**Background**

A small vehicle builder takes single orders from towns and cleaning contractors who can't find drivers for night and early-morning work. They need an autonomous electric street sweeper, without a cab, for streets, squares and car parks. About 40 are built a year.

**Goals**

- Carry 1,000 kg of sweepings.
- Clean a strip at least 2.5 m wide in one pass, kerb included, on crossfalls up to 4° against the wheels.
- Take in dust, dry leaves and whole drinks cans (66 mm).
- Work 4 hours on a charge at a mean draw of 11.4 kW, and recharge within 7 hours.
- Travel at 8 km/h and start fully loaded on a 12% grade.
- Turn round between walls 7.5 m apart.
- Notice people on every side, stop on touch, and offer an emergency stop at front, rear and both flanks.

**Constraints**

- Ready to travel: at most 4.0 m long, 2.55 m wide and 1.9 m high, sensors included; at most 3,000 kg empty.
- Cross speed cushions 65 mm high.
- Work in rain and grit, at 5 to 35 °C. The streets offer no water.
- The depot's dock has two runways at floor level, with an opening 1.0 m wide and 2 m long between them, over a skip. The machine backs on and empties there.
- The depot supplies 400 V, 16 A through a type 2 plug, and water at 3 bar. Its mechanics are equipped for 96 V drives.
- The maker is a steel fabrication shop with its own panel forming. It has no tooling for long runs, and its router clears only about 240 mm above the table.

# The design

**What the street asks**

I start from weight and energy. At an estimated 2,700 kg empty and 1,000 kg of load, the machine weighs 3,700 × 9.81 = 36.3 kN. Four hours at 11.4 kW take 45.6 kWh, so I choose one 96 V lithium-ion pack of that size, 380 kg, across the tail. Aged to 80%, it would last only 3.2 hours, so a second pack of 11.4 kWh and 95 kg lies on a shelf above it: (45.6 + 11.4) × 0.8 = 45.6 kWh. This one is flat and 1.28 m long, and its ends are screwed down beside the shelf's posts, since the 6 mm sheet would sag under it in the middle. One cable links the two.

That budget decides how litter is picked up. Suction alone, through a mouth 1.6 m wide and 30 mm high at 40 m/s, moves 1.9 m³/s. At 5 kPa and 60% efficiency it takes 16 kW, and a can still doesn't fit. So a broom does the lifting and air only deals with the dust.

The broom is 1,600 wide and 760 across. At 380 rpm its tips run forward over the road at 15 m/s, up a rubber lip and over the top into the hopper behind. Its drum motor gives 110 N·m, or 4.4 kW. The lip hangs 1 mm above the road; turning it 25° opens about 67 mm for cans.

Behind the broom an air knife blows the fines forward into the bristles. Its slit is 3 mm high and about 1.64 m long, so 0.35 m³/s leaves at 70 m/s and needs 2.9 kPa. The air circulates from hopper through screens, cyclone and blower back to the knife. Filtering all of it at 0.03 m/s would need 12 m² of cloth. The cyclone needs none, and only about a tenth of the air leaves through a small filter, which keeps the chamber under suction. The screens' 3 mm slots match the knife's slit and have 0.21 m² open, so air passes at 1.7 m/s. They lie face down, so leaves can drop off.

**Following the road and the kerb**

The broom trails on two arms from a cross tube, 640 mm behind its pivot. It can drop 100 mm for wear and rise 200. The tube also rocks on a lengthwise pin, ±5° between stops, so the broom follows the crossfall without a drive. Two springs of about 1,075 N pull 288 mm above the pivot; 2 × 1,075 × 0.288 / 0.64 takes 970 N off the road. I estimate that up to 940 N remains. Lifting the whole weight without spring help takes (970 + 940) × 0.64 = 1,220 N·m, and the 8 kN actuator gives 1,900. Its slotted eye lets the broom ride up over a hump.

A main broom 2.5 m wide would break the 2.55 m limit, so two 700 mm side brushes swing out on arms. Their outer edges then stand about 2.9 m apart, and in plan they just overlap the broom's ends. A struck arm pushes back an overload strut, in either direction, and a switch reports it.

**Turning in a narrow street**

Car-type steering with 40° of lock on this 2,550 wheelbase would put the turning centre 3.04 m from the centre line and sweep a 10 m circle. A single front wheel under a slewing ring turns 75°, which brings the centre to 2,550 / tan 75° = 683 mm. The parked side brush sweeps the largest circle, about 6.7 m. The price is that speed must fall in tight turns: at full lock, 2 m/s² of side acceleration allows only about 4 km/h at the rear axle. At 8 km/h there it would be 7 m/s², which could tip the machine, so the safety controller limits speed by steering angle. It allows 8 km/h up to 45° and 4 km/h at full lock, and lets the wheel turn further only as the machine slows. Both speeds are taken at the front wheel: with 4 km/h at the rear axle, the nose would swing round at 4 / cos 75° = 15 km/h.

If the front wheel carried half the loaded weight, turning it at a standstill would take about 0.7 × 18.1 kN × 0.17 / 4 = 538 N·m. The geared servo and 4:1 spur gears peak at 600. The same load puts (18.1 / 2) × 0.32 = 2.9 kN·m into each nose beam, or 83 MPa in a 100 × 50 × 5 tube of S355, which leaves room for bumps; fatigue at the welds is still to be worked out.

Each rear wheel has its own geared motor with a spring brake. On 12%, with 2% rolling resistance, they must push 5.1 kN, or 661 N·m per wheel of 260 mm radius. Rated torque is 430 and peak 900, so steep starts must be short. Payload, packs and wheel units alone put 14.7 kN on the rear tyres, which asks for a friction of only 0.35.

**Emptying between the tyres**

A tipping hopper would need lifting gear under the blower, so I open the floor instead. Chutes at 55° lead to a gate 900 mm wide, which drops between the rear tyres' tracks into the dock's opening. A full load resting on it makes 9.81 × 0.345 = 3.4 kN·m about the hinge. Two 12 kN actuators on arms of 271 mm give 6.5 shut. The gate opens 60° on the dock. On a level floor it reaches only about 18°, enough for washing but not for emptying.

**Making 40 a year**

At this volume, laser-cut plate, folded sheet and sawn tube cover nearly everything. The frame is S355, welded and coated. Hopper, gate and cyclone are stainless 304, since wet grit would soon strip a coating there. Pins, hubs and sleeves are turned. The shell is vacuum-formed ASA with 3 to 4° of draft, split into panels with 4 mm gaps. Its 11 mm holes under large washers take up frame scatter and growth in the sun. The tail panel stands an estimated 250 mm high on the router, so the tool has to travel round its crown. Roof, bonnet and nose cap stand 340 to 550 mm high, so their upper cuts have to be made by hand. Motors, actuators, slewing ring, bearings, brushes, sensors and electronics are bought, apart from one circuit board that switches the lamps and the water pump.

The electronics stand in a bay above the broom's hood, outside the dust. Cables run aft over the hopper and forward beside the tank, with loops at the yoke and the brush arms. Two hoses follow the right broom arm and take the motor's estimated 600 W to a cooler of 25 W/K, 24 K above the air.

Assembly starts with the welded frame, then packs, rear wheels and steering fork. The cradle and yoke follow, then front wheel, gate, hopper and blower, and the air knife and lip. The broom slides in from the side through a 780 mm round opening. Side brushes, electronics, tank and panels come last. For service the broom doors lift off after a triangular key has turned two latches each, and the screens draw out sideways.

**Check against the brief**

- Payload 1,000 kg: the gate's drive holds it, with 6.5 against 3.4 kN·m. Whether frame and hopper hangers bear it over bumps is to be worked out; the hopper's volume, about 1 m³ by estimate but only 0.8 below the screens, is to be tested.
- Strip 2.5 m: the brushes reach about 2.9 m across. Each is tipped and touches the road mainly with its outer edge, so whether the strip comes clean without gaps is to be tested.
- Crossfall 4°: the main broom follows 5°. But 1.25 m from the centre the road then lies 87 mm lower, and a side brush comes down only 70. The lip can't tilt, and one end then hangs nearly 60 mm too high. So this is missed. The brushes touch about 1.45 m out, so they need at least 1,450 × tan 4° = 101 mm of travel both ways, plus wear. The lip must rock with the broom, and the side skirts and rear flap, whose ends hang as high, must follow the road too.
- Cans of 66 mm: 67 mm under the lifted lip, so little to spare; to be tested, as is the pickup of dust and leaves.
- Four hours at 11.4 kW: met with new packs, 57 against 45.6 kWh. Aged to 80%, they hold just the 45.6, with nothing over for cold or for the reserve a pack keeps back, so this isn't shown. Unless their maker shows that 45.6 kWh are still usable at that age and 5 °C, the second pack must grow. Whether heavy sweeping stays within that mean is to be tested.
- Recharge in 7 h: 57 / 9 = 6.3 h; the slower end of the charge is to be tested.
- 8 km/h: met; the drives could do 10. The 12% start: met on peak torque.
- Turning within 7.5 m: met, 6.7 m.
- Size: met, at 3.62 m long, or 3.76 with a soft edge at the tail, about 2.32 m wide and 1.67 m over the roof lidar, against 4.0, 2.55 and 1.9. Mass: 2,700 kg by estimate, to be weighed.
- Cushions of 65 mm: with broom and brushes raised, the lowest hard edge is the skirt clamp, at 82 mm. That leaves 17 mm for the loaded tyres to squash and wear; whether it's enough must be worked out from their data, or the clamps must rise, and with them the end walls and the air knife's ends, which stand only 3 mm higher.
- People: four safety scanners, a 140 mm deep soft edge at the front and seven stop buttons are in place; detection and stopping distance are to be tested. Flanks and tail have no soft edge, so stopping on touch is missed there. They must get one too; the length grows to about 3.76 m. How it is held behind the thin panels, and carried on across the doors that lift off, is to be worked out. The front edge leads the lidar on the nose by only 75 mm. From 8 km/h, stopping within that would take 2.2² / 0.15 = 32 m/s², so the scanners slow the machine to a creep of 0.3 m/s before contact, where 0.1 s of reaction uses up 30 mm and the other 45 ask for only 0.3² / 0.09 = 1 m/s².
- Dock: the gate fits the opening with 50 mm on each side, but the rear tyres run only about 15 mm outside its edges, so whether the machine backs on straight enough is to be tested. The runways need guide rails, low enough to pass under the cheeks of the opening gate, which swing down to about 44 mm, and end stops, agreed with the depot, so that no tyre drops into the opening. Plug: met, as √3 × 400 × 16 = 11.1 kW covers the charger's 9. 96 V: met by packs and drives. Water: coupling and float valve are there, but their rating for 3 bar is to be confirmed. Rain, grit and 5 to 35 °C: to be tested.

Some weak spots stay open. Mist at 0.7 l/min for a third of a shift takes 56 l, and the tank holds about 55, so it must grow or the nozzle be finer. A struck side brush loads its post cheeks to an estimated 340 MPa, too close to the steel's 355, so these 8 mm plates must get thicker. Over part of its swing, each brush must stay low to pass under the nose, so the controller lets it swing there only while it is lowered.

What touch, dock, crossfall and these weak spots need has still to be worked out; the model that follows lacks it and can't be released before.

design.py (build123d, millimetres) builds the pieces and their assembly, and ends with product, the parts list, where each made piece names the folder of its shop programs. Part 1 of 6:

FILE: design.py
"""Cabless autonomous street sweeper. x to the machine's right, y forward from the tail lamps, z up from the road."""
import math
from functools import cache, partial

from build123d import *


# ---------------------------------------------------------------- shell
WALL = {"roof": 5.5, "bonnet": 5.5, "nose": 4, "pod": 3, "tail": 3.5, "corner": 4, "side": 3.5, "door": 4}  # as formed
NOSE_PLAY = 0.2  # the deep-drawn nose comes off its tool this much inside its size
SEAM, DRAFT, SILL_DRAFT = 4, 4, 3  # gap between panels, draft of skirts and of sills
TAIL_Y, TAIL_R, NOSE_Y, NOSE_R, NOSE_Z = -68, 5200, 3440, 3600, 573
WAIST_Z, BONNET_Z, SILL_Z, TAIL_SILL_Z = 1020, 830, 155, 176
CORNER_Y, ROOF_END_Y, DOOR_Y, NOSE_START_Y, SIDE_RIM_X = 185, 1488, 1592, 2900, 800
DOOR_RIM_X = 924  # the doors' sills end outside the way of the broom's bearing and hoses
UPPER_ROWS = [  # y, half width at the waist, shoulder height, crown height
    (-120, 736, 1164, 1268), (0, 770, 1176, 1286), (240, 833, 1204, 1326), (700, 903, 1240, 1362), (1100, 935, 1250, 1380),
    (1500, 945, 1238, 1384), (2000, 943, 1176, 1340), (2450, 938, 1078, 1256), (2900, 930, 952, 1120), (3200, 914, 806, 968), (3500, 884, 640, 770)]
SIDE_ROWS = [  # y, widest x, share of the relief, low crease, middle crease, brow, top edge
    (-80, 772, 0.5, 430, 660, 975, 1030), (130, 840, 0.6, 422, 667, 982, 1028), (400, 905, 0.85, 390, 673, 1020, 1071), (700, 950, 1, 326, 671, 1062, 1107),
    (1000, 976, 1, 303, 657, 1069, 1116), (1300, 987, 1, 318, 633, 1056, 1108), (1600, 990, 1, 322, 600, 1029, 1086), (2000, 990, 1, 316, 544, 970, 1037),
    (2400, 990, 1, 299, 469, 880, 964), (2700, 989, 1, 290, 415, 800, 895), (2950, 986, 1, 283, 385, 735, 830)]
SILL_TUCK, LOW_STEP, MIDDLE_STEP = 58, 32, 18
DOOR_EDGE = [(2440, 120, 0), (2612, 294, 150), (2695, 450, 300), (2800, 560, 120), (2920, 605, 0)]  # y, z, radius
TAIL_PROFILE = [(124, 100, 0), (20, 400, 700), (-49, 748, 900), (-81, 1206, 0)]  # y, z, radius on the centre line
TAIL_EDGE = [(712, 120, 0), (725, 394, 30), (668, 445, 30), (629, 879, 40), (705, 973, 30), (710, 1060, 0)]  # x, z, radius
APRON_X, APRON_SLOPE, APRON_DEPTHS = 462, 12, [(100, 18), (440, 18), (540, 8), (640, -16)]  # half width of the shallow recess, its sides; z, depth
CAMERA_RECESS = (0, -63, 940, 4), (76, 160, 0), (236, 250, 20), 34, 10  # x, y, z, lean; floor and mouth as width, height, shift; depth, radius, corner
SOCKET_RECESS = (548, -22, 804, 4), (104, 156, 0), (144, 196, 0), 16, 10, 46
SCANNER_RECESS = (0, 28, 440, 12), (700, 96, 4), (800, 290, -68), 36, 10
HANDLE_RECESS = (976, 1505, 446), (300, 80, 0), (370, 150, 0), 18, 14
LATCH_RECESS = (972, 2586, 650), (70, 48, 0), (110, 84, 0), 0, 14
RECESS_EDGE, SCANNER_WINDOW, SCANNER_PITCH = 12, (160, 76, 462), 132  # the recesses' rounded rims; width, height, z; the scanner's two screws
POD_SLOPE = 2.5
POD = Location((0, 300, 1296), (POD_SLOPE, 0, 0))  # the flat of the roof, under the pod's rear edge
ROOF_RAIL = POD * Pos(0, 0, -WALL["roof"] - 12)
POD_ROWS = [(-40, 410, 128, 150), (300, 450, 148, 186), (600, 478, 132, 174), (850, 492, 98, 126), (1040, 494, 50, 68), (1180, 488, -12, -4), (1230, 486, -36, -30)]  # y, half width, shoulder, crown
POD_FLANGE = [(456, 4, 70), (524, 620, 2000), (526, 1186, 60)]
POD_PAD, POD_WALL, POD_BACK, COLLAR = 152, 32, 42, (300, 1362)  # the masts' flat, lean of the sides and of the back; the roof's collar round the blower motor
POD_SCREWS = [(474, 330), (503, 700), (510, 1080)]
POD_VENTS = [(s * x, y) for s in (1, -1) for x in range(230, 351, 40) for y in (760, 800)]  # let the blower motor's heat out, clear of the roof's collar
TOWER_AT, BEACON_AT, MAST_AT = (-100, 195), (150, 600), (0, 640)
STUD_D, STUD_HOLE, INLET_D = 22, 22.5, 40  # IEC 60947-5-1 panel hole; neck of the charge inlet
LUG, PANEL_LUG, SKIRT_LUG, TAIL_SILL_Y = 20, 120, 100, 168
PANEL_HOLE = 11  # under a large washer it takes up the frame's scatter and the sheet's growth in the sun
PEG_D, PEG_HOLE, PEG_PITCH, MAST_PITCH = 4, 4.1, 32, 60  # two pegs clock each sensor on its panel
DOOR_PEG, DOOR_PEG_X, DOOR_PEG_Y, DOOR_SOCKET = 110, 850, (1800, 2460), (28, LUG + 0.5, 26)  # a broom door hangs on two pegs; its socket's width, height, depth
GRIP_LATCHES = (-95, 120)  # from the middle of the handle recess: the side panel's latch, and the door's
LATCH_HEAD, LATCH_DRIVE = (26, 9), (15, 8, 9)  # only a triangular key turns a latch: the head's diameter and height; its well's diameter and depth, and the triangle's corners
DOOR_SWITCH, SWITCH_BODY, SWITCH_TAB, DOOR_TAG = (1630, 720), (30, 63), (50, 5), (30, 6)  # y and z; a coded switch on the top rail reads a tag in each door across 4
DOOR_PAD, DOOR_PAD_AT = (110, 30, 8), (1665, 1054, -7)  # on the door's brow, beside the seam: y, z and slope
LATCH_NECK, LATCH_BARREL, LATCH_BAR = 12, 18, (17, 5, 6)  # the cross bar's length and thickness, and its spindle
KEEPER_T, KEEPER_BEND, KEEPER_W, KEEPER_SLOT, KEEPER_FEET = 5, 8, 50, (8, 22), (1700, 2550)  # on the front post and on the end wall
MAST_TABLE, HOOD_REACH, LIDAR_PITCH = (100, 116), 56, 60  # the roof lidar's foot on its post; the corner lidar's axis from the wall

# ---------------------------------------------------------------- frame
RAIL_X, RAIL, POST_D = 840, (50, 100, 5), 80  # inner face of the side frames; tube width, height, wall
LOW_Z, TOP_Z, REAR_POST_Y, FRONT_POST_Y, RAIL_END_Y, CROSS_Y = 250, 780, 740, 1660, 2960, 2660
RAIL_OUT, RAIL_MID, RAIL_TOP = RAIL_X + RAIL[0], RAIL_X + RAIL[0] / 2, TOP_Z + RAIL[1]
AXLE_BEAM, FRONT_BEAM, TAIL_RAIL, TIE = (80, 120, 6), (100, 100, 6), (60, 100, 5), (40, 40, 3)
POST_TUBE, RACK_RAIL, BAY_BAR = (RAIL[0], POST_D, RAIL[2]), (50, 40, 3), (40, 30, 3)
TAIL_RAIL_X, TAIL_RAIL_Y, TAIL_BEAM_Y, TRAY_Z, SHELF_Z, RACK_X, RACK_Y, RACK_RAIL_Z = 410, 110, 215, 560, 894, 670, (90, 530), 700
NOSE_BEAM_X, NOSE_BEAM_END, DECK_Z, DECK_T, DECK_Y = 340, 3330, 660, 20, (2880, 3370)
PACK, PACK_Y, PACK_SCREWS = (1280, 460, 320), 315, [(x, y) for x in (-250, 250) for y in (-10, 180)]
RESERVE, RESERVE_SCREWS = (1280, 420, 95), [(s * 625, y) for s in (1, -1) for y in (-185, -65, 65, 185)]  # the second pack is held beside the shelf's posts, for the sheet alone would sag
PACK_LINK = (-110, 230, 45)  # the socket that links the packs: y, and z on the large and on the second one
BUMPER_X, BUMPER_Z, BUMPER_PLATE = 190, 410, (440, 60, 12)  # the safety edge passes over the raised side brushes
EDGE_SCREWS, EDGE_ACCESS, EDGE = (-600, -360, -100, 100, 360, 600), 12, (1400, 80, 140)  # width, height, depth: it leads every hard part by 75, and from a creep of 0.3 m/s the loaded machine stops in 55
FRONT_SCANNER_Z, DECK_EAR = 205, 25  # the scanner looks under the edge, low enough to see someone lying
SIDE_SCANNER, SCANNER_BRACKET = (700, 1010, 170), (180, 6, 8)  # one looks out under each sill along the whole flank: x of its back, y, z of its screws; width, thickness, bend

# ---------------------------------------------------------------- running gear
WHEEL_Y, WHEEL_X, TYRE_D, TYRE_W, RIM_D, TREADS = 530, 625, 520, 220, 305, 22
AXLE_DROP = 166  # the drive plates and their tie end so far below the axle
SHOE, SHOE_X, SHOE_PITCH = (100, 36, 6), 200, 60  # two bright shoes take a kerb's knock on the tie
DRIVE_X, DRIVE_T, DRIVE_SPIGOT, DRIVE_PCD, HUB_FACE, WHEEL_PCD = 440, 20, 200, 232, 150, 140  # five M14 on a 140 circle
STEER_Y, CASTER_D, CASTER_W, FORK_X, FORK_T, FORK_Z, AXLE_D, STEER_LOCK = 3080, 500, 170, 110, 15, 565, 40, 75
AXLE_ROOM = 2  # the front axle ends inside the fork's leg, so that its end washer clamps legs, spacers and inner rings
SLEW_OUTER, SLEW_INNER, SLEW_H = (310, 242, 280), (240, 150, 195), 45  # outside, bore, bolt circle
MODULE, GEAR_TEETH, PINION_TEETH, GEAR_T, BACKLASH = 5, 72, 18, 25, 0.3
DOWEL_D, RING_DOWEL, GEAR_DOWEL, PINION_T = 8, 40, 50, 24  # a dowel and a diamond pin set the ring on the deck, and gear and fork on the hub
DIAMOND, DIAMOND_SUNK, GEAR_DOWEL_Z = (7.85, 2, 30), 2, FORK_Z + FORK_T - 12  # the pin's head: across its lands, their width, slope of its flanks; it begins so far inside its seat
DIAMOND_PRESS = 0.04  # its shank is ordered to x6 and stays tight in the widest H7 hole, so that it neither turns nor walks out
PINION_X, GEAR_Z, PINION_Z, SERVO_SHAFT, SERVO_PCD = -MODULE * (GEAR_TEETH + PINION_TEETH) / 2, FORK_Z + FORK_T, FORK_Z + FORK_T + 4, 32, 140
GUARD, GUARD_T, GUARD_H, CROWN_D = ((-290, 200), 198), 2, 91, 372  # the box round the steering gears: x, half length; the fork's crown closes its floor
BEARING, PINION_HUB = (40, 80, 18), (60, 60)  # 6208; diameter and length

# ---------------------------------------------------------------- broom and its chamber but for the skirts
BROOM_Y, BROOM_Z, BROOM_D, BROOM_W, WAFER_PITCH, WAFER_BORE, TUFTS = 2140, 381, 760, 1600, 50, 254, 20
CORE_D, CORE_WALL, CORE_PCD, CORE_FLANGE = 250, 5, 218, (290, 10)
DRIVE_BAR, WAFER_PLAY = (10, 20), 0.75  # bright flat bar, h11; the play on each side of it
CHAMBER_X, END_WALL_T, END_WALL_Z, HOOD_T, SLOT, SEAL_SCREWS = 832, 8, 85, 6, (70, 715), (230, 690)  # the shaft's slot: half width and top
HATCH_D, HATCH_LAP, HATCH_T, HATCH_SCREWS = 780, 20, 5, [(372, 185), (340, 680), (215, 750)]  # the broom is drawn out sideways through either end wall
BACK_Y, BULB, BULB_SQUEEZE = 1730, 16, 3  # the chamber's rear wall between air knife and hopper; the seals on its edges and on the hood's
HOOD = [(2560, 246), (2560, 1058, 430), (1754, 1058)]
LIP_AT, LIP_BAR, LIP_LIFT, LIP_T, LIP_ROW = (2565, 228), 25, 25, 4, 30  # the lip is hinged under the hood; 25 degrees lift it 67, for cans and leaves; its bolts from the carrier's edge
LIP_CARRIER = [(2523, 130), (LIP_AT[0], 190, 6), (LIP_AT[0], LIP_AT[1] - LIP_BAR / 2)]
LIP_X, LIP_LEVER, LIP_LEVER_T, LIP_ANCHOR, LIP_TAP = 450, 215, 15, (2765, 715), [(10, 20), (8.5, 26)]  # its actuator; thread and drill in the bar's ends
ROAD_GAP, FLAP_GAP, FLAP_SLITS = 1, 80, (665, 120)  # under lip, skirts and rear flaps; under the front flap, which only stops thrown stones; x and height of the rear flap's two slits
SKIRT_Y, SKIRT_SCREWS, SKIRT_Z, SKIRT_H = (1680, 2620), (1950, 2350), 125, 150
SKIRT_DIP = (2175, 30, 65, 16)  # the clamp's upper edge dips under the broom motor's flange: y, half lengths of floor and mouth, depth
CORNER_FLAP_Y, CORNER_SCREW, SILL_SLOT = 1574, (1636, 165), (148, 158)  # rubber shuts the corners between skirts and rear flap; the side panels' sills pass through a slot
FLAP_W, FLAP_Z, FLAP_SCREWS, RUBBER_T, BAR, CLAMP = 1660, 270, [-750 + 300 * k for k in range(6)], 6, (40, 12), (30, 4)
ARM_X, ARM_T, YOKE_Y, YOKE, YOKE_SCREWS = 873, 15, 2680, (70, 70, 5), [(y, z) for y in (-22, 22) for z in (-54, 54)]
PIVOT, LIFT_EYE, LIFT_ANCHOR, TILT, FLOAT = (2780, 470), (2780, 730), (3296, 730), 5, (-100, 200)  # the lowest 100 follow the wear; new bristles fold against the lip there
PIN_D, PIN_L, BUSH_D, BUSH_L, SLEEVE, CHEEK_X, CHEEK_T, STOP_X, STOP_T = 25, 178, 35, 40, (50, 130), 15, 15, 250, 20
TILT_Y, CHEEK_Z = YOKE_Y + 25, BROOM_Z + 45  # the middle of the tilt pin; the cheeks' lower edge
FLOAT_X, FLOAT_Z, FLOAT_POST_Y, SPRING_POST, SPRING_EAR = 92, 758, 2826, (30, 50), (30, 8)  # each float spring hooks into an ear that is bolted to a post of the cradle: diameter, length; reach, thickness
EAR_X, EAR_HOLE = FLOAT_X - SPRING_EAR[1] / 2, 18  # the ears go on once the cradle hangs, for the posts alone pass between its hangers
EYE_BOLT, EYE_Y, ANCHOR_Y, SPRING_ANCHOR = (12, 90, 25, 14), 3317, 3345, (240, 12)  # and into an eye bolt, DIN 444, which lets out 35 to hook it on slack and to follow the wear
HOOK_Y = FLOAT_POST_Y + SPRING_EAR[0] + 1.2, EYE_Y - 0.7  # the middle of the wire, where the hooks bear in ear and eye
FLOAT_SPRING = (9, 75, 24, 348, round(HOOK_Y[1] - HOOK_Y[0], 1))  # two of 1075 N carry half of the broom: wire, outside, coils, free and fitted length between the middles of the hooks' wire
SPRING_X, SPRING, SEAT_T = -290, (7, 50, 10, 156, 125), 8  # carries the drum motor's side: wire, outside, coils, free and fitted length
MOTOR_PCD, HOUSING_PITCH, STUB_D = 100, 102, 40
KNIFE_LIPS, SLIT, JET = (1763, 93), 3, math.radians(53)  # its lips clear a speed hump; 0.35 m3/s leave the slit at 70 m/s, and meet the road at 28
KNIFE_TIPS = [(KNIFE_LIPS[0] + s * SLIT / 2 * math.sin(JET), KNIFE_LIPS[1] + s * SLIT / 2 * math.cos(JET)) for s in (1, -1)]
KNIFE_TOP, KNIFE_BACK = [KNIFE_TIPS[0], (1736, 190, 3), (1736, 328, 3), (1598, 328)], [(1601, 328), (1601, 190, 3), KNIFE_TIPS[1]]
SHIM_T, KNIFE_HOLE = 3, 11  # shims are picked to fill the gap to each end wall
KNIFE_T, KNIFE_X, KNIFE_SCREWS, DUCT_D, DUCT_AT, DUCT_Z = 2.5, CHAMBER_X - SHIM_T - END_WALL_T, [(1630, 215), (1700, 200)], 100, (300, 1662), 392
KNIFE_RIBS = range(-495, 496, 330)

# ---------------------------------------------------------------- hopper, cyclone and blower
HOPPER_T, FLOOR_Z, HOPPER_Z, HOPPER_TOP_T = 4, 260, 1176, 4
HOPPER_BACK, HOPPER_FRONT = [(566, HOPPER_Z), (566, 950, 6), (832, 570, 6), (832, FLOOR_Z + 5)], [(1464, FLOOR_Z + 5), (1464, 332, 6), (1734, 570)]
HOPPER_END_Y, MOUTH, HANGER_Y, LID_Z = 1740, (410, 870, 1425), (960, 1400), HOPPER_Z + HOPPER_TOP_T
HINGE, GATE_Y, GATE_X, GATE_Z, GATE_TUBE, GATE_LEVER, GATE_ANCHOR, GATE_RAM_X, GATE_OPEN = (1490, 300), (830, 1460), 450, 240, (120, 80, 5), (280, 10), (846, 520), 875, 60
GATE_T, GATE_SPAN, GATE_RIBS, GATE_CHEEKS, CHUTE_SLOPE = 6, 780, range(-390, 391, 260), (490, 760), 55  # the gate drops between the rear tyres; chutes and back, both at 55 degrees, lead to it
GATE_STUB, STUB_AT, LEVER_X, LEVER_T = (60, 440), (1443, 218), 900, 15  # the round ends under the side rails pass through cheeks and lever
PIN_SEAT, FOAM_T, BOSS_L, HINGE_SHIM = 30, 20, 55, 4  # the actuators' pins' seats; the seals, squeezed by 6; shims locate the gate on the right, and it floats on the left
BOSS_D, GATE_BUSH, HANGER_T, DUCT_WALL, SPUN_T = 35, 25, 6, 2, 2
CYCLONE_Y, BARREL_D, BARREL_T, OUTLET_D, OUTLET_L, INLET = 1145, 500, 2.5, 200, 265, (64, 200)  # inlet: degrees, height
BARREL_Z, CONE_Z, DISH_Z, LEG_D, LEG_FOOT = 745, 530, 765, 200, (240, 192)  # the cyclone hangs over the load; only its slim dust leg reaches the gate: the foot's outside and bore
CASING_H, IMPELLER_D, BLADES, BLADE_H, IMPELLER_Z, FAN_SHAFT, FAN_PCD, LID_PCD, LID_T = 100, 600, 10, 64, 1197, 28, 210, 650, 10
IMPELLER_FLANGE = (260, 10)  # takes the wheel's gyroscopic moment into its hub
SCROLL = [(250, 1470), (-345, 1470, 330), (-345, 760, 365), (435, 760, 400), (435, 1730)]
MANIFOLD_FRONT, MANIFOLD_BACK = [(435, 1726), (-400, 1726, 6), (-400, 1594)], [(-400, 1598), (250, 1598, 6), (250, 1474)]
CASING_Z, WEB_X = LID_Z + CASING_H, 484
MIST_AT, WASH_NOZZLES = (628, 965), [(-416, 690), (416, 690)]  # mist falls in the cyclone's inlet, behind the screens; the wash rinses them from their clean side
CONE = [(LEG_D / 2 - 8, 0), (LEG_D / 2 + 12, 0, 10), (BARREL_D / 2 - BARREL_T - 2.2, 200, 10), (BARREL_D / 2 - BARREL_T - 2.2, 230)]  # radius, height, bend
DISH = [(10, 0), (70, 0, 200), (160, 36, 20), (190, 36)]
# Two screens keep out of the cyclone what wouldn't pass the knife's slit. They lie face down behind it, out of the broom's throw, so that leaves fall off, and draw out sideways.
SCREEN_Y, SCREEN_Z, SCREEN_T, SCREEN_SLOT, SCREEN_SLOTS, SCREEN_RAIL = (569, 888), 976, 2, (SLIT, 130), (134, 2), (12, 10)
SCREEN_PORT, SCREEN_SCREWS, SCREEN_LAP, FINGER_HOLE = (915, 990), [(730, 903), (730, 1002)], 24, (538, 988, 24)  # sill and head of the port in the hopper's side
INLET_Y, INLET_WALL_H, INLET_NOTCH = CYCLONE_Y - BARREL_D / 2, 220, (400, 992)  # the wall ahead of the screens; x and z at which it opens into the cyclone's inlet
BLEED_Y, BLEED_D, FILTER = 1660, 50, (100, 300)  # a tenth of the air leaves through a filter, which holds the chamber under suction

# ---------------------------------------------------------------- side brushes
SWING_AT, SWING_POSE, SWING_RANGE, SWING_LEVER, SWING_ANCHOR, SWING_Z = (808, 2825), 84, (10, 120), (110, 32), (104, 2822), 568  # degrees from x
SWING_D, SWING_SLEEVE, SWING_SHOULDER = 35, (60, 42, 150), 43
STRUT, STRUT_REACH, BREAKAWAY = (45, 205, 16), 235, 45  # a strut behind the actuator holds 170 N m or more, and then lets the arm give either way: diameter, length, rod
POST_PINS, HEAD_PINS, LINK_REACH, BRUSH_LIFT, FORK_GAP, LINK_T = (395, 505), (355, 465), 235, (-70, 80), 43, 5  # the lowest 70 follow wear and gutter
LINK_EAR = (36, 4)  # short ears take a struck brush's side load into the link's web: from pin to web, radius at the root
FACE_Y, TILT_Z, TILT_ARM, BRUSH_TILT, TILT_RANGE, BRUSH_PITCH, FOOT_Z, HANDLE_Z, DISC_DROP = 262, 435, 62, 5, 15, 7, 317, 348, 57
LINK_BUSH, BRACKET_T, HANDLE = 16, 8, (16, 256, 30, 50, 110)  # handle: rod, stem, and the loop's radius, straight and last bend
BRUSH_D, DISC_D, BRISTLE_H, BRUSH_TUFTS, BRUSH_SHAFT, BRUSH_PCD, GEARBOX_PITCH, MOTOR_OFFSET = 700, 490, 179, 44, 25, 400, 90, 40
DISC_T, BRUSH_FLANGE = 6, (200, 12)  # the flange keeps the brush's one-sided load off the hub's weld

# ---------------------------------------------------------------- actuators, electrics and water
RAM_PIN, LIFT_SLOT, BRUSH_SLOT = 16, 30, 25  # broom and brushes hang at the end of a slotted eye, and ride up in it
LIFT_RAM, GATE_RAM, SWING_RAM, BRUSH_RAM = (340, 300, 40, 30, RAM_PIN), (395, 355, 40, 30, RAM_PIN), (350, 300, 28, 30, RAM_PIN), (195, 130, 24, 42, 12)  # case, rod, tube, eye width, pin
LIP_RAM = (400, 300, 28, 30, 12)
BAY_Z, BAY, BAY_ROWS = 1100, (640, 1770, 2420), (1955, 2105, 2330)  # half width, rear and front; the plug faces of its three rows
DECK_ROWS = {"Pump": 2890, "Cooler": 3190}  # the plug faces of the wet units, which stand apart on the steering deck
FAN_D, FAN_AT, FAN_SCREWS, ANTENNA_AT = 112, [(130, 2488), (-130, 2488)], [(55, 55), (-55, -55)], (300, 1600)
UNITS = {  # width, depth, height, then x and row of each copy
    "Inverter": (150, 170, 80, [(-560, 0), (-405, 0), (-250, 0), (-95, 0)]), "Power box": (300, 170, 110, [(140, 0)]), "Converter": (150, 170, 70, [(375, 0)]), "Fuse box": (170, 170, 70, [(545, 0)]),
    "Charger": (320, 260, 85, [(-476, 1)]), "Servo drive": (90, 130, 65, [(-265, 1), (-170, 1), (-75, 1)]), "Computer": (220, 130, 70, [(85, 1)]), "Safety controller": (210, 120, 105, [(525, 1)]),
    "Buffer battery": (220, 80, 80, [(-170, 2)]), "Actuator driver": (220, 80, 60, [(70, 2)]), "Router": (140, 80, 40, [(270, 2)]), "Pump": (150, 80, 70, [(230, None)]),
    "Cooler": (160, 120, 170, [(225, None)])}
SIGNAL, POWER, HEAVY, SOCKET_GAP = 15, 20, 36, 10  # an M12 socket and two sizes of power socket; room for a finger between them
SOCKETS = {  # rows from below, each in runs of one size
    "Inverter": [{POWER: "plus, minus", HEAVY: "motor"}, {SIGNAL: "in, out"}], "Servo drive": [{POWER: "supply, motor"}, {SIGNAL: "in, out"}],
    "Power box": [{HEAVY: "pack plus, pack minus", POWER: "charger plus, charger minus, servo 1, servo 2, servo 3"},
                  {POWER: "plus 1, minus 1, plus 2, minus 2, plus 3, minus 3, plus 4, minus 4"}, {POWER: "converter", SIGNAL: "contactors"}],
    "Converter": [{POWER: "supply, plus, minus"}], "Charger": [{POWER: "plus, minus, mains", SIGNAL: "bus, earth"}], "Buffer battery": [{POWER: "supply"}],
    "Fuse box": [{POWER: "plus, minus, driver plus, driver minus", SIGNAL: "fans"}, {POWER: "battery", SIGNAL: "computer, safety, board, router"}],
    "Computer": [{SIGNAL: "supply, safety, board, router, pack, charger"}, {SIGNAL: "camera, corner lidar, roof lidar, front lidar, antenna, level"}],
    "Safety controller": [{SIGNAL: "supply, computer, contactors, drives, actuators, radio, key"}, {SIGNAL: "right scanner, rear scanner, front scanner, edge, right strut, left strut, left scanner"},
                          {SIGNAL: "stop 1, stop 2, stop 3, stop 4, stop 5, stop 6, stop 7"}, {SIGNAL: "right door, left door"}],
    "Actuator driver": [{POWER: "plus, minus", SIGNAL: "bus, lip"}, {SIGNAL: "right gate, right swing, right brush, lift, left brush, left swing, left gate"}],
    "Router": [{SIGNAL: "stop, supply, data"}], "Pump": [{SIGNAL: "mist, inlet, supply"}], "Cooler": [{SIGNAL: "flow, return, supply"}]}
BOARD, BOARD_AT, BOARD_SCREWS, COVER = (150, 100, 1.6), (305, 2188), [(x, y) for x in (-70, 0, 70) for y in (-45, 45)], (170, 120, 42)
STANDOFF, GASKET_T, PLUG_ROOM, POLE_PITCH = 8, 3, 28, 3.81  # the cover is so much longer at the sockets, for their plugs (Phoenix MC 1,5) and for the leads to fan out
BOARD_SOCKETS = {-54: ("BUS", "SUPPLY"), -24: ("HEAD", "TAIL", "REVERSE", "MARKER"), 30: ("BEACON", "TOWER", "PUMP", "SOUNDER", "BRAKE")}  # x of each, and the lead on each pair of its poles
LEAD_X = {lead: x + POLE_PITCH * (2 * k + 1 - len(leads)) for x, leads in BOARD_SOCKETS.items() for k, lead in enumerate(leads)}
LEAD_D, LEAD_Z = 5, STANDOFF + 6
COVER_SCREWS = [(s * (COVER[0] / 2 + 9), -PLUG_ROOM / 2) for s in (1, -1)]
NUT_SEAT, DOUBLER_T = 6, 3  # wall under the nut that slides into the lidars' holders; the plate that spreads the mast's load under the pod
EARTH_AT, FILL_AT, WASH_AT = (-600, 1995), (300, 3345), (-300, 3345)
HOOP, HOOP_T, HOOP_X, HOOP_Y = (268, 50, 24, 20), 2, 665, (760, 1250)  # a strip over the cables: span, height, foot, width
TANK, TANK_X, TANK_WALL, TANK_R, SADDLE_X, STRAP_T = [(2590, 890), (2890, 890), (2890, 1030), (2590, 1130)], 620, 5, 25, 400, 2
TANK_PAD, TANK_GAP, OUTLET_AT, TANK_HOLES = (30, 80, 25), 17, (230, 2830), (50, 20, 40, 20)  # foam pads under straps and stops take up the moulding's scatter and growth

# ---------------------------------------------------------------- standard parts
X, Y, Z = Vector(1, 0, 0), Vector(0, 1, 0), Vector(0, 0, 1)
PITCH = {3: 0.5, 5: 0.8, 6: 1, 8: 1.25, 10: 1.5, 12: 1.75, 14: 2, 16: 2, STUD_D: 1.5, INLET_D: 1.5}
HEXAGON = {8: (13, 5.3), 10: (16, 6.4), 12: (18, 7.5), 14: (21, 8.8), 16: (24, 10)}  # ISO 4017: across flats, head
CAP = {3: (5.5, 2.5), 5: (8.5, 4), 6: (10, 5), 8: (13, 6), 10: (16, 8), 12: (18, 10)}  # ISO 4762: head, key
SHOULDER = {12: (10, 16, 18, 9), 16: (12, 18, 24, 11), 20: (16, 22, 30, 14)}  # ISO 7379: thread, its length, head, its height
CLEAR = {3: 3.4, 5: 5.5, 6: 6.6, 8: 9, 10: 11, 12: 13.5, 14: 15.5, 16: 17.5}
WASHER_T = 1.6  # ISO 7089, M6: one lies under each head that bears on plastic
KEY = {25: (8, 3.3), 28: (8, 3.3), 32: (10, 3.3)}  # DIN 6885: width, depth in the hub
PRESS, RUN, BUSH_RUN = 0.05, 0.06, 0.1  # a bush's interference; a shaft's play in a reamed hole, and in the bushes of a welded sleeve


# ---------------------------------------------------------------- ways of building
def tan(angle):
    return math.tan(math.radians(angle))


def between(rows, at):
    """A row of a table at any station, on curves that never overshoot the given rows."""
    rates = [[(v - u) / (b[0] - a[0]) for u, v in zip(a, b)] for a, b in zip(rows, rows[1:])]
    slopes = [rates[0], *([2 * p * q / (p + q) if p * q > 0 else 0 for p, q in zip(a, b)] for a, b in zip(rates, rates[1:])), rates[-1]]
    k = min(max(sum(r[0] <= at for r in rows) - 1, 0), len(rows) - 2)
    h = rows[k + 1][0] - rows[k][0]
    t = (at - rows[k][0]) / h
    return [(1 + 2 * t) * (1 - t) ** 2 * a + t * (1 - t) ** 2 * h * p + t * t * (3 - 2 * t) * b + t * t * (t - 1) * h * q
            for a, b, p, q in zip(rows[k], rows[k + 1], slopes[k], slopes[k + 1])][1:]


def arcs(corners):
    """For each corner (u, v, radius) of an open run: start, middle and end of its arc, each with the normal to the right of the run."""
    points = [Vector(c[0], c[1]) for c in corners]
    ways = [(b - a).normalized() for a, b in zip(points, points[1:])]
    right = [Vector(w.Y, -w.X) for w in ways]
    out = [[(points[0], right[0])]]
    for k in range(1, len(points) - 1):
        radius, middle = corners[k][2] if len(corners[k]) > 2 else 0, (right[k - 1] + right[k]).normalized()
        hand = math.copysign(1, ways[k - 1].cross(ways[k]).Z)
        centre = points[k] - middle * (hand * radius / middle.dot(right[k]))
        out.append([(centre + n * (hand * radius), n) for n in (right[k - 1], middle, right[k])] if radius else [(points[k], middle / middle.dot(right[k]))])
    return out + [[(points[-1], right[-1])]]


def ring(groups):
    """A closed wire of lines and arcs through groups of one or three points."""
    edges = []
    for group, following in zip(groups, groups[1:] + groups[:1]):
        if len(group) == 3:
            edges.append(Edge.make_three_point_arc(*group))
        if (group[-1] - following[0]).length > 1e-6:
            edges.append(Edge.make_line(group[-1], following[0]))
    return Wire(edges)


def outline(corners, radius=0):
    """A face within corners (u, v) or (u, v, radius)."""
    corners = [(*c, radius)[:3] for c in corners]
    face = Face(ring([[p for p, _ in group] for group in arcs([corners[-1], *corners, corners[0]])[1:-1]]))
    return face if face.normal_at().Z > 0 else -face


def edge_line(corners):
    """An open run of corners as a wire."""
    groups = [[p for p, _ in group] for group in arcs(corners)]
    return Wire([*(Edge.make_three_point_arc(*g) for g in groups if len(g) == 3), *(Edge.make_line(a[-1], b[0]) for a, b in zip(groups, groups[1:]))])


def both(half):
    """A run of corners and its mirror image."""
    return [*half, *((-c[0], *c[1:]) for c in half[::-1] if c[0])]


def hull(section, start, end, count, inset, upright=False):
    """A loft along y (or z) through sections of corners that run anticlockwise, lying inset below that surface."""
    wires = []
    for k in range(count + 1):
        at = start + (end - start) * k / count
        here, behind, ahead = (arcs(section(at + step)) for step in (0, -5, 5))
        groups = [[p - n * (inset * math.hypot(1, n.dot(b - a) / 10 / n.length)) for (p, n), (a, _), (b, _) in zip(*group)] for group in zip(here, behind, ahead)]
        wires.append(ring([[Vector(p.X, p.Y, at) if upright else Vector(p.X, at, p.Y) for p in group] for group in groups]))
    return Solid.make_loft(wires)


def drum(axis_y, profile, inset):
    """A face turned about an upright axis far away, which crowns tail, nose and pod. profile: (y, z, radius) from below."""
    run = [[p - n * inset for p, n in group] for group in arcs([(abs(y - axis_y), z, r) for y, z, r in profile])]
    run = [[Vector(0, run[0][0].Y)], *run, [Vector(0, run[-1][0].Y)]]
    return Solid.revolve(Plane.XZ.offset(-axis_y) * Face(ring(run)), 360, Axis((0, axis_y, 0), Z))


def block(x, y, z):
    return Solid.make_box(x[1] - x[0], y[1] - y[0], z[1] - z[0], Plane((x[0], y[0], z[0])))


def prism(plane, face, start, end):
    return Solid.extrude(plane.offset(start) * face, plane.z_dir * (end - start))


def rod(d, start, end, place=Location()):
    return place * Solid.make_cylinder(d / 2, end - start, Plane.XY.offset(start))


def disc(d):
    return Face(Wire.make_circle(d / 2))


def rectangle(u, v, radius=0):
    return outline([(u[0], v[0]), (u[1], v[0]), (u[1], v[1]), (u[0], v[1])], radius)


def stadium(d, start, end):
    return rectangle((start - d / 2, end + d / 2), (-d / 2, d / 2), d / 2)


def polar(radius, angle, centre=(0, 0)):
    return centre[0] + radius * math.cos(math.radians(angle)), centre[1] + radius * math.sin(math.radians(angle))


def circle_of(count, across, start=0.5, centre=(0, 0)):
    return [polar(across / 2, 360 * (k + start) / count, centre) for k in range(count)]


def square_of(width, depth=None):
    return [(x * width / 2, y * (depth or width) / 2) for x in (-1, 1) for y in (-1, 1)]


def pair_of(pitch):
    return [(s * pitch / 2, 0) for s in (1, -1)]


def holes(points, d):
    return [(*p, d) for p in points]


def worked(body, less=(), more=()):
    """A body with bosses added, then holes and pockets taken away."""
    with BuildPart() as part:
        add([body, *more])
        if less:
            add(list(less), mode=Mode.SUBTRACT)
    return part.part


def plate(face, thickness, bores=(), windows=()):
    """A flat piece on z = 0 with round holes (x, y, d) and windows."""
    with BuildPart() as part:
        with BuildSketch():
            add(face)
            for x, y, d in bores:
                with Locations((x, y)):
                    Circle(d / 2, mode=Mode.SUBTRACT)
            for window in windows:
                add(window, mode=Mode.SUBTRACT)
        extrude(amount=thickness)
    return part.part


def box_tube(size, length):
    width, height, wall = size
    with BuildPart() as part:
        with BuildSketch():
            RectangleRounded(width, height, 1.5 * wall)
            RectangleRounded(width - 2 * wall, height - 2 * wall, 0.5 * wall, mode=Mode.SUBTRACT)
        extrude(amount=length)
    return part.part


def pipe(d, wall, length):
    return plate(disc(d), length, [(0, 0, d - 2 * wall)])


def turned(*steps, bore=0, edge=0):
    """Steps (diameter, from z, to z) about z, from below. edge chamfers the rims at the upper end."""
    run = [p for d, start, end in steps for p in ((d / 2, start), (d / 2, end))]
    (radius, top), inner = run.pop(), bore / 2
    run += [(radius, top - edge), (radius - edge, top)] if edge else [(radius, top)]
    run += [(inner + edge, top), (inner, top - edge)] if edge and bore else [(inner, top)]
    return revolved([*run, (inner, run[0][1])])


def revolved(corners):
    with BuildPart() as part:
        with BuildSketch(Plane.XZ):
            add(outline(corners))
        revolve(axis=Axis.Z)
    return part.part


def strip(run, thickness):
    """The section of a sheet that lies to the right of a run of corners (u, v, inner radius)."""
    left = [(Vector(b[:2]) - Vector(a[:2])).cross(Vector(c[:2]) - Vector(b[:2])).Z > 0 for a, b, c in zip(run, run[1:], run[2:])]
    groups = arcs([run[0], *((*c[:2], c[2] + thickness * (not turn)) for c, turn in zip(run[1:-1], left)), run[-1]])
    face = Face(ring([[p for p, _ in g] for g in groups] + [[p + n * thickness for p, n in g[::-1]] for g in groups[::-1]]))
    return face if face.normal_at().Z > 0 else -face


def folded(run, thickness, width, less=()):
    """A folded or rolled sheet, width long about z = 0."""
    with BuildPart() as part:
        with BuildSketch():
            add(strip(run, thickness))
        extrude(amount=width / 2, both=True)
        if less:
            add(list(less), mode=Mode.SUBTRACT)
    return part.part


def blend(body, tool, radius, mode):
    """Cuts, crops or joins a body with a tool, and rounds the edge that this leaves."""
    with BuildPart() as part:
        add(body)
        add(tool, mode=mode)
        fillet(new_edges(body, tool, combined=part.part), radius)
    return part.part


def recessed(body, place, size, inset):
    """Sinks a drafted, rounded recess into a formed body."""
    floor, mouth, depth, radius, *corner = size
    with BuildPart() as pocket:
        for (width, height, up), level in ((floor, -depth), (mouth, 30)):
            with BuildSketch(Plane(place).offset(level)), Locations((0, up)):
                RectangleRounded(width, height, corner[0] + (width - floor[0]) / 2) if corner else Rectangle(width, height)
        loft(ruled=True)
        offset(amount=radius + inset)
    return blend(body, pocket.part, RECESS_EDGE - inset, Mode.SUBTRACT)


def keyway(shaft, start, end, play=0.0):
    width, depth = KEY[shaft]
    return block((0, shaft / 2 + depth - 4 * play), (play - width / 2, width / 2 - play), (start, end))


def gear_outline(teeth):
    """Involute teeth at 20 degrees with the root that a hob leaves; a tooth stands on +x."""
    pitch, corner = MODULE * teeth / 2, 0.25 * MODULE  # the hob's corner is rounded about a point one module deep
    base, tip, land = pitch * math.cos(math.radians(20)), pitch + MODULE, MODULE * (math.pi / 4 - 1.25 * tan(20)) - corner * tan(35) + BACKLASH / 2
    involute = lambda r: math.sqrt((r / base) ** 2 - 1) - math.acos(base / r)
    cuts = [(u, 1 + corner / math.hypot(u, MODULE)) for u in (MODULE / tan(20) * k for k in (0, 0.14, 0.35, 0.65, 1))]
    root = [(math.hypot(u * f, pitch - MODULE * f), math.pi / teeth - math.atan2(u * f, pitch - MODULE * f) + (u - land) / pitch) for u, f in cuts]
    flank = root + [(r, math.pi / 2 / teeth - BACKLASH / 2 / pitch + involute(pitch) - involute(r)) for r in ((root[-1][0] + pitch) / 2, pitch, (pitch + tip) / 2, tip)]
    groups = []
    for k in range(teeth):
        for side in (-1, 1):
            points = [Vector(polar(r, 360 * k / teeth + side * math.degrees(half))) for r, half in flank][::-side]
            groups += [points[i:i + 3] for i in range(0, 8, 2)]
    return Face(ring(groups))


def facing(point, way):
    """A place whose z points that way, and whose y points up, or forward."""
    way = Vector(way).normalized()
    return Location(Plane(point, x_dir=(Z if abs(way.Z) < 0.8 else Y).cross(way), z_dir=way))


def mirrored(place):
    flip, plane = lambda v: Vector(-v.X, v.Y, v.Z), Plane(place)
    return Location(Plane(flip(plane.origin), x_dir=-flip(plane.x_dir), z_dir=flip(plane.z_dir)))


def twins(*places):
    """Places on the right, then their like on the left."""
    return [*places, *map(mirrored, places)]


def sides(x, thickness):
    """Where a plate that is drawn in y and z stands, right and left."""
    return [facing((x, 0, 0), X), facing((-x - thickness, 0, 0), X)]


def seat(body, start, way):
    """Where a ray from outside meets a body; z points out of the surface."""
    return facing(*min(body.find_intersection_points(Axis(start, way)), key=lambda hit: (hit[0] - Vector(start)).length))


# ---------------------------------------------------------------- the skin: each body at an inset of 0 is the outside, at its wall the forming tool
def skirt_x(y, z):
    return between(UPPER_ROWS, y)[0] - (z - WAIST_Z) * tan(DRAFT)


def sill_z(x):
    return SILL_Z + (x - 900) * tan(SILL_DRAFT)


def tail_sill_z(y):
    return TAIL_SILL_Z - (y - 130) * tan(SILL_DRAFT)


def upper_section(y):
    width, shoulder, crown = between(UPPER_ROWS, y)
    return both([(skirt_x(y, 480), 480, 0), (skirt_x(y, shoulder), shoulder, 85 + y / 60), (0.56 * width, shoulder + 0.82 * (crown - shoulder), 1400), (0, crown, 4000)])


def side_section(y, rise=0):
    x, relief, low, middle, brow, top = between(SIDE_ROWS, y)
    sill, face, edge = x - SILL_TUCK * relief, x - MIDDLE_STEP * relief, skirt_x(y, top) + 3 * SEAM
    step = math.hypot(face - edge, 12)
    return [(600, sill_z(600) + rise, 0), (sill, sill_z(sill) + rise, 18), (x - 4, low - 16, 24), (x - LOW_STEP * relief, low + 16, 24), (x, middle - 14, 26), (face, middle + 14, 26),
            (face, brow - 14, 24), (face - 0.66 * step, brow + 12, 20), (face - step - 6, top + 28, 16), (600, top + 60, 0)]


def pod_section(y):
    width, shoulder, crown = between(POD_ROWS, y)
    return both([(width + 90 * tan(POD_WALL), -90, 0), (width - shoulder * tan(POD_WALL), shoulder, 60), (0, crown, 2500)])


def tail_y(x, z):
    run = [(p.Y, p.X) for group in arcs(TAIL_PROFILE) for p, _ in group]
    return between(run, z)[0] + x * x / 2 / TAIL_R


def apron_section(z):
    """The room that is taken out of the tail's lower half."""
    floor, depth = APRON_X, between(APRON_DEPTHS, z)[0]
    edge = tail_y(floor, z) + depth
    return both([(floor + 200, -200, 0), (floor + 200, edge - 200 * tan(APRON_SLOPE), 0), (floor, edge, 30), (0, 2 * tail_y(0, z) - tail_y(floor, z) + depth, 0.9 * TAIL_R)])


def flat_top(inset):
    return POD * block((-1000, 1000), (-600, 3000), (-inset, 300))


def on_tail(recess):
    x, y, z, lean = recess[0]
    return facing((x, y, z), (x, -TAIL_R, -TAIL_R * tan(lean)))


def floor_of(place, recess, across=0, up=0):
    return place * Pos(across, up, -recess[3] - recess[4])


@cache
def roof_body(inset):
    band = drum(TAIL_Y + TAIL_R, [(TAIL_Y - 600 * tan(DRAFT), WAIST_Z - 600, 0), (TAIL_Y + 500 * tan(DRAFT), WAIST_Z + 500, 0)], inset)
    collar = Pos(0, CYCLONE_Y, COLLAR[1] - 60) * Solid.make_cone(COLLAR[0] / 2 + 60 * tan(DRAFT) - inset, COLLAR[0] / 2 - 30 * tan(DRAFT) - inset, 90)
    body = blend(hull(upper_section, -120, ROOF_END_Y + 60, 14, inset), band, 18 - inset, Mode.INTERSECT) - flat_top(inset)
    return blend(body, collar, 12 + inset, Mode.ADD)


@cache
def bonnet_body(inset):
    return hull(upper_section, ROOF_END_Y - 60, NOSE_START_Y + 60, 10, inset) - flat_top(inset)


@cache
def nose_body(inset):
    front = drum(NOSE_Y - NOSE_R, [(NOSE_Y + 200 * tan(DRAFT), NOSE_Z - 200, 0), (NOSE_Y - 700 * tan(DRAFT), NOSE_Z + 700, 0)], inset)
    return blend(hull(upper_section, NOSE_START_Y - 60, 3500, 7, inset), front, 60 - inset, Mode.INTERSECT)


@cache
def pod_body(inset):
    back, room = drum(3000, [(-100 * tan(POD_BACK), -100, 0), (250 * tan(POD_BACK), 250, 0)], inset), ((-600, 600), (-100, 1300))
    body = blend(hull(pod_section, -40, 1230, 12, inset) & block(*room, (inset - 40, 300)), back, 36 - inset, Mode.INTERSECT)
    body = blend(body, block(*room, (POD_PAD - inset, 300)), 30 - inset, Mode.SUBTRACT)
    return blend(body, block(*room, (-50, WALL["pod"] - inset)), 8 + inset, Mode.ADD)


@cache
def tail_body(inset):
    sill = Location((0, 130, TAIL_SILL_Z), (-SILL_DRAFT, 0, 0)) * block((-900, 900), (-400, 400), (inset, 1100))
    body = drum(TAIL_Y + TAIL_R, TAIL_PROFILE, inset) & block((-770, 770), (-200, 240), (130, 1150))
    body = blend(body - hull(apron_section, 120, 620, 8, -inset, upright=True), sill, 12 - inset, Mode.INTERSECT)
    for recess in (CAMERA_RECESS, SOCKET_RECESS, SCANNER_RECESS):
        body = recessed(body, on_tail(recess), recess[1:], inset)
    return body


@cache
def corner_body(inset):
    section = lambda y: side_section(y, (CORNER_Y - y) * tan(SILL_DRAFT))  # it leaves its tool backward
    return blend(hull(section, -80, CORNER_Y + 60, 4, inset), drum(TAIL_Y + TAIL_R, TAIL_PROFILE, inset), 11 - inset, Mode.INTERSECT)


@cache
def side_body(inset):
    return recessed(hull(side_section, CORNER_Y - 60, DOOR_Y + 180, 14, inset), facing(HANDLE_RECESS[0], X), HANDLE_RECESS[1:], inset)


@cache
def door_body(inset):
    body = hull(side_section, DOOR_Y - 340, NOSE_START_Y + 40, 12, inset)
    for recess in (HANDLE_RECESS, LATCH_RECESS):
        body = recessed(body, facing(recess[0], X), recess[1:], inset)
    return body


def top_edge(start, end):
    """The upper edge of the black sides as a run of arcs (y, z, radius), from start to end."""
    count = round(abs(end - start) / 180)
    run = [Vector(y, between(SIDE_ROWS, y)[-1]) for y in (start + (end - start) * k / count for k in range(count + 1))]
    radii = [min(round(78 / tan((b - a).get_angle(c - b) / 2), -2), 9000) for a, b, c in zip(run, run[1:], run[2:])]
    return [(p.X, round(p.Y, 1), r) for p, r in zip(run, [0, *radii, 0])]


SIDE_EDGE, DOOR_TOP = top_edge(DOOR_Y + 20, CORNER_Y - 20), top_edge(NOSE_START_Y + 20, DOOR_Y - 20)
CORNER_EDGE = [(x + SEAM, z, r) for x, z, r in TAIL_EDGE]


def from_side(body, y, z):
    return seat(body(0), (1200, y, z), -X)


def from_behind(body, x, z):
    return seat(body(0), (x, -300, z), Y)


def in_grip(k):
    return floor_of(facing(HANDLE_RECESS[0], X), HANDLE_RECESS, GRIP_LATCHES[k])


def in_dimple():
    return floor_of(facing(LATCH_RECESS[0], X), LATCH_RECESS)


def peg_holes(place, pitch=PEG_PITCH):
    return [(place * Pos(*at), PEG_HOLE) for at in pair_of(pitch)]

@cache
def fittings(panel):
    """The seats of lamps, buttons, sensors and screws on a panel, or on its right half."""
    sill = lambda x, y: facing((x, y, sill_z(x)), (tan(SILL_DRAFT), 0, -1))
    under_rail, on_rail, on_shelf, lean = TOP_Z - LUG / 2, RAIL_TOP + LUG / 2, SHELF_Z + 6 + LUG / 2, WALL[panel] * tan(DRAFT)
    if panel == "roof":
        return {"latch": [seat(roof_body(0), (680, 335, 1500), -Z)]}
    if panel == "bonnet":
        return {"skirt": [from_side(bonnet_body, y, on_rail + lean) for y in (1850, 2300)]}
    if panel == "nose":
        ahead = lambda x, z: seat(nose_body(0), (x, 3700, z), -Y)
        return {"marker": [from_side(nose_body, 3040, 652)], "headlamp": [ahead(600, 650)], "stop": [ahead(440, 650)], "lidar": [ahead(0, 740)],
                "skirt": [from_side(nose_body, 2935, under_rail + lean), ahead(250, DECK_Z - LUG / 2 + lean)]}
    if panel == "tail":
        return {"stop": [from_behind(tail_body, -590, 794)], "camera": [floor_of(on_tail(CAMERA_RECESS), CAMERA_RECESS, 0, -42)],
                "switch": [floor_of(on_tail(SOCKET_RECESS), SOCKET_RECESS, 0, 38)], "inlet": [floor_of(on_tail(SOCKET_RECESS), SOCKET_RECESS, 0, -26)],
                "skirt": [from_behind(tail_body, 330, on_shelf - lean)], "sill": [facing((TAIL_RAIL_X, TAIL_SILL_Y, tail_sill_z(TAIL_SILL_Y)), (0, -tan(SILL_DRAFT), -1))]}
    if panel == "corner":
        return {"tail lamp": [from_behind(corner_body, 714, 845)], "reverse lamp": [from_behind(corner_body, 720, 723)],
                "hood": [from_side(corner_body, 45, 945)], "lug": [from_side(corner_body, 140, z) for z in (RACK_RAIL_Z + TIE[1] / 2 + LUG / 2, on_shelf)]}
    if panel == "side":
        return {"stop": [from_side(side_body, 240, 922), from_side(side_body, 1287, 990)], "latch": [in_grip(0)],
                "lug": [from_side(side_body, 380, on_shelf), *(from_side(side_body, y, under_rail) for y in (1200, 1520))], "sill": [sill(RAIL_MID, y) for y in (900, 1300)]}
    return {"latch": [in_dimple(), in_grip(1)], "socket": [from_side(door_body, y, under_rail) for y in DOOR_PEG_Y],
            "tag": [from_side(door_body, *DOOR_SWITCH)], "pad": [from_side(door_body, *DOOR_PAD_AT[:2]) * Rot(0, 0, DOOR_PAD_AT[2])]}


def panel_holes(panel, without=("socket", "tag", "pad")):
    """Place and diameter of each drilled hole. Roof, bonnet, nose and the tail's screws have theirs on both sides."""
    found = []
    for use, places in fittings(panel).items():
        if use in without:
            continue
        screw = use in ("skirt", "lug", "sill")
        if panel in ("roof", "bonnet", "nose") and use != "lidar" or panel == "tail" and screw:
            places = twins(*places)
        found += [(place, PANEL_HOLE if screw else INLET_D + 1 if use == "inlet" else STUD_HOLE) for place in places]
        if use in ("lidar", "hood", "camera", "switch"):
            found += peg_holes(places[0])
    return found


def pod_screws():
    return twins(*(Pos(x, y, 0) for x, y in POD_SCREWS))


def roof_holes():
    return panel_holes("roof") + [(POD * place, PANEL_HOLE) for place in pod_screws()]


def pod_holes():
    seats = [*(Pos(*at, POD_PAD) for at in (TOWER_AT, BEACON_AT, MAST_AT)), *(seat(pod_body(0), (*at, 400), -Z) for at in POD_VENTS)]
    return [(place * Pos(0, 0, WALL["pod"]), PANEL_HOLE) for place in pod_screws()] + [(place, STUD_HOLE) for place in seats] + peg_holes(Pos(*MAST_AT, POD_PAD), MAST_PITCH)


def corner_holes(left=False):
    return panel_holes("corner", ("hood",) if left else ())


def panel(body, wall, trim, drilled, windows=()):
    """A formed panel: the skin within its trim, hollowed, with its holes."""
    with BuildPart() as part:
        add(body(0))
        add(trim, mode=Mode.INTERSECT)
        add(body(wall), mode=Mode.SUBTRACT)
        add([*(rod(d, -wall - 3, 3, place) for place, d in drilled), *windows], mode=Mode.SUBTRACT)
    return part.part


def left_hand(right):
    with BuildPart() as part:
        add(right.mirror(Plane.YZ))
    return part.part


def scanner_window():
    width, height, z = SCANNER_WINDOW
    return rectangle((-width / 2, width / 2), (z - height / 2, z + height / 2), 10)


def pod_outline():
    return outline(both(POD_FLANGE))


def make_roof():
    return panel(roof_body, WALL["roof"], block((-1100, 1100), (-200, ROOF_END_Y), (WAIST_Z, COLLAR[1])), roof_holes())


def make_bonnet():
    return panel(bonnet_body, WALL["bonnet"], block((-1100, 1100), (ROOF_END_Y + SEAM, NOSE_START_Y - SEAM), (BONNET_Z, 1500)), panel_holes("bonnet"))


def make_nose_cap():
    return panel(nose_body, WALL["nose"], block((-1100, 1100), (NOSE_START_Y, 3600), (NOSE_Z, 1500)), panel_holes("nose"))


def make_roof_pod():
    return panel(pod_body, WALL["pod"], prism(Plane.XY, pod_outline(), 0, 300), pod_holes())


def make_tail_panel():
    trim = prism(Plane.XZ, outline(both(TAIL_EDGE)), -CORNER_Y, 200) & block((-900, 900), (-200, 300), (0, WAIST_Z - SEAM))
    return panel(tail_body, WALL["tail"], trim, panel_holes("tail"), [prism(Plane.XZ, scanner_window(), -150, 100)])


def lamp_housing(left):
    trim = prism(Plane.XZ, outline([*CORNER_EDGE, (1000, 1060), (1000, 120)]), -CORNER_Y, 200) & block((0, 1100), (-200, 300), (0, WAIST_Z - SEAM))
    return panel(corner_body, WALL["corner"], trim, corner_holes(left))


def make_right_lamp_housing():
    return lamp_housing(False)


def make_left_lamp_housing():
    return left_hand(lamp_housing(True))


@cache
def make_right_side_panel():
    trim = prism(Plane.YZ, outline([(0, 100), (DOOR_Y + 40, 100), *SIDE_EDGE]), SIDE_RIM_X, 1100) & block((0, 1200), (CORNER_Y + SEAM, DOOR_Y - SEAM), (0, 1300))
    return panel(side_body, WALL["side"], trim, panel_holes("side"))


def make_left_side_panel():
    return left_hand(make_right_side_panel())


@cache
def make_right_broom_door():
    trim = prism(Plane.YZ, outline([(DOOR_Y - 20, 120), *DOOR_EDGE, *DOOR_TOP]), DOOR_RIM_X, 1100) & block((0, 1200), (DOOR_Y, NOSE_START_Y - SEAM), (0, 1300))
    return panel(door_body, WALL["door"], trim, panel_holes("door"))


def make_left_broom_door():
    return left_hand(make_right_broom_door())


# ---------------------------------------------------------------- standard parts
def hexagon(across_flats, start, end):
    return prism(Plane.XY, outline(circle_of(6, across_flats / math.cos(math.pi / 6), 0)), start, end)


def shank(d, length):
    return revolved([(0, -length), (d / 2 - 0.6, -length), (d / 2, 0.6 - length), (d / 2, 0), (0, 0)])


@cache
def make_bolt(d, length):  # ISO 4017
    return worked(shank(d, length), more=[hexagon(HEXAGON[d][0], 0, HEXAGON[d][1])])


@cache
def make_cap_screw(d, length):  # ISO 4762
    return worked(shank(d, length), [hexagon(CAP[d][1], d / 2, d)], [rod(CAP[d][0], 0, d)])


@cache
def make_button_screw(length):  # ISO 7380, M6
    return worked(shank(6, length), [hexagon(4, 1.2, 4)], [revolved([(0, 0), (5.25, 0), (5.25, 0.5), (4.2, 2.3), (2.2, 3.3), (0, 3.3)])])


@cache
def make_shoulder_screw(d, length):  # ISO 7379
    thread, tail, head, height = SHOULDER[d]
    return worked(turned((thread, -length - tail, -length), (d - RUN, -length, 0), (head, 0, height), edge=1), [hexagon(d / 2, height / 2, height)])


@cache
def make_set_screw():  # ISO 4026, M8
    return worked(shank(8, 8), [hexagon(4, -3, 0)])


@cache
def make_lock_nut(d):  # ISO 7040
    flats = HEXAGON[d][0]
    return worked(hexagon(flats, 0, 0.85 * d), [rod(d, 0, 2 * d)], [rod(0.85 * flats, 0, 1.15 * d)])


def make_eye_nut():  # ISO 4032, M12
    return worked(hexagon(HEXAGON[12][0], 0, 10.8), [rod(12, 0, 12)])


def make_eye_bolt():  # DIN 444; the eye at the origin, about x
    d, length, outside, width = EYE_BOLT
    return worked(shank(d, length), [prism(Plane.YZ, disc(d), -width, width)], [prism(Plane.YZ, disc(outside), -width / 2, width / 2)])


def make_ring_nut(d=STUD_D):
    return worked(hexagon(d + 6, 0, 6), [rod(d, 0, 6)])


@cache
def make_washer():  # ISO 7089, M6
    return plate(disc(12), WASHER_T, [(0, 0, 6.4)])


def make_large_washer():  # ISO 7093, M6
    return plate(disc(18), WASHER_T, [(0, 0, 6.4)])


def make_knife_washer():  # ISO 7089, M8
    return plate(disc(16), WASHER_T, [(0, 0, 8.4)])


def make_dowel(length):  # ISO 2338
    r = DOWEL_D / 2
    return revolved([(0, 0), (0.8 * r, 0), (r, 0.2 * r), (r, length - 0.2 * r), (0.8 * r, length), (0, length)])


def make_diamond_pin(length, head):
    """Its lands look along x, across the line to its dowel, and its flanks leave room along that line."""
    (across, land, slope), r = DIAMOND, (DOWEL_D + DIAMOND_PRESS) / 2
    tip, shank = across / 2, length - head - DIAMOND_SUNK
    waist = land / 2 + math.sqrt(tip ** 2 - land ** 2 / 4) * tan(slope)
    flanks = outline([(waist / tan(slope), 0), (0, waist), (-waist / tan(slope), 0), (0, -waist)])
    blank = revolved([(0, 0), (0.8 * r, 0), (r, 0.2 * r), (r, shank - 0.2 * r), (tip, shank), (tip, length - 0.2 * r), (tip - 0.2 * r, length), (0, length)])
    return worked(blank, [prism(Plane.XY, disc(2 * DOWEL_D) - flanks, shank, length)])


def make_tilt_washer():  # ISO 7089, M12
    return plate(disc(24), 2.5, [(0, 0, 13)])


def make_end_washer():
    return plate(disc(45), 5, [(0, 0, CLEAR[12])])


def make_hub_washer():
    return plate(disc(40), 4, [(0, 0, CLEAR[8])])


def flanged_bush(outside, bore, length, flange, thickness):
    return turned((flange, -thickness, 0), (outside + PRESS, 0, length), bore=bore, edge=0.5)


def tapped_bar(length, tilt=0):
    """A length of square bar whose upper end is sawn at tilt and tapped M6 square to that face."""
    end = Pos(0, 0, length) * Rot(0, tilt, 0)
    return worked(block((-LUG / 2, LUG / 2), (-LUG / 2, LUG / 2), (0, length + 5)), [end * block((-30, 30), (-30, 30), (0, 20)), rod(6, -18, 0, end), rod(5, -22, 0, end)])


# ---------------------------------------------------------------- frame
def make_lower_rail():
    return worked(box_tube(RAIL, FRONT_POST_Y - REAR_POST_Y - POST_D), [rod(BOSS_D, -40, 40, facing((0, 0, HINGE[0] - REAR_POST_Y - POST_D), X))])


def make_top_rail():
    return box_tube(RAIL, RAIL_END_Y - REAR_POST_Y)


def make_post():
    return box_tube(POST_TUBE, TOP_Z - LOW_Z)


def make_axle_beam():
    return box_tube(AXLE_BEAM, 2 * RAIL_X)


def make_front_beam():
    return box_tube(FRONT_BEAM, 2 * RAIL_X)


def make_tail_rail():
    return box_tube(TAIL_RAIL, REAR_POST_Y - TAIL_RAIL_Y)


def make_tail_beam():
    return box_tube(RAIL, 2 * TAIL_RAIL_X - TAIL_RAIL[0])


def shoe_screws():
    return [s * SHOE_X + x for s in (1, -1) for x, _ in pair_of(SHOE_PITCH)]


def make_axle_tie():
    return worked(box_tube(TIE, 2 * DRIVE_X), [rod(CLEAR[8], -30, 30, facing((0, 0, DRIVE_X + x), X)) for x in shoe_screws()])


def make_tie_shoe():
    width, height, thickness = SHOE
    return plate(rectangle((-width / 2, width / 2), (-height / 2, height / 2), 8), thickness, holes(pair_of(SHOE_PITCH), CLEAR[8]))


def make_drive_plate():
    face = outline([(-175, -AXLE_DROP), (90, -AXLE_DROP, 90), (160, 60, 60), (160, TRAY_Z - TYRE_D / 2 - 10), (-175, TRAY_Z - TYRE_D / 2 - 10)], 10)
    return plate(face, DRIVE_T, [(0, 0, DRIVE_SPIGOT), *holes(circle_of(8, DRIVE_PCD), CLEAR[12])])


def make_battery_tray():
    return plate(rectangle((-RACK_X - 28, RACK_X + 28), (RACK_Y[0] - 28, RACK_Y[1] + 26), 8), 6, [(x, PACK_Y + y, CLEAR[12]) for x, y in PACK_SCREWS])


def make_battery_shelf():  # carries the second pack
    half = [(70, 80), (90, 10), (400, 10), (430, 100), (630, 100), (640, 62), (700, 62), (745, 100), (745, 330), (800, 350), (800, 410), (700, 430), (700, RACK_Y[1] + 26)]
    return plate(outline(both(half), 8), 6, [(x, PACK_Y + y, 6) for x, y in RESERVE_SCREWS], [rectangle((x - 100, x + 100), (150, 470), 40) for x in (-480, 0, 480)])


def make_rack_post():
    return box_tube(TIE, SHELF_Z - TRAY_Z - 6)
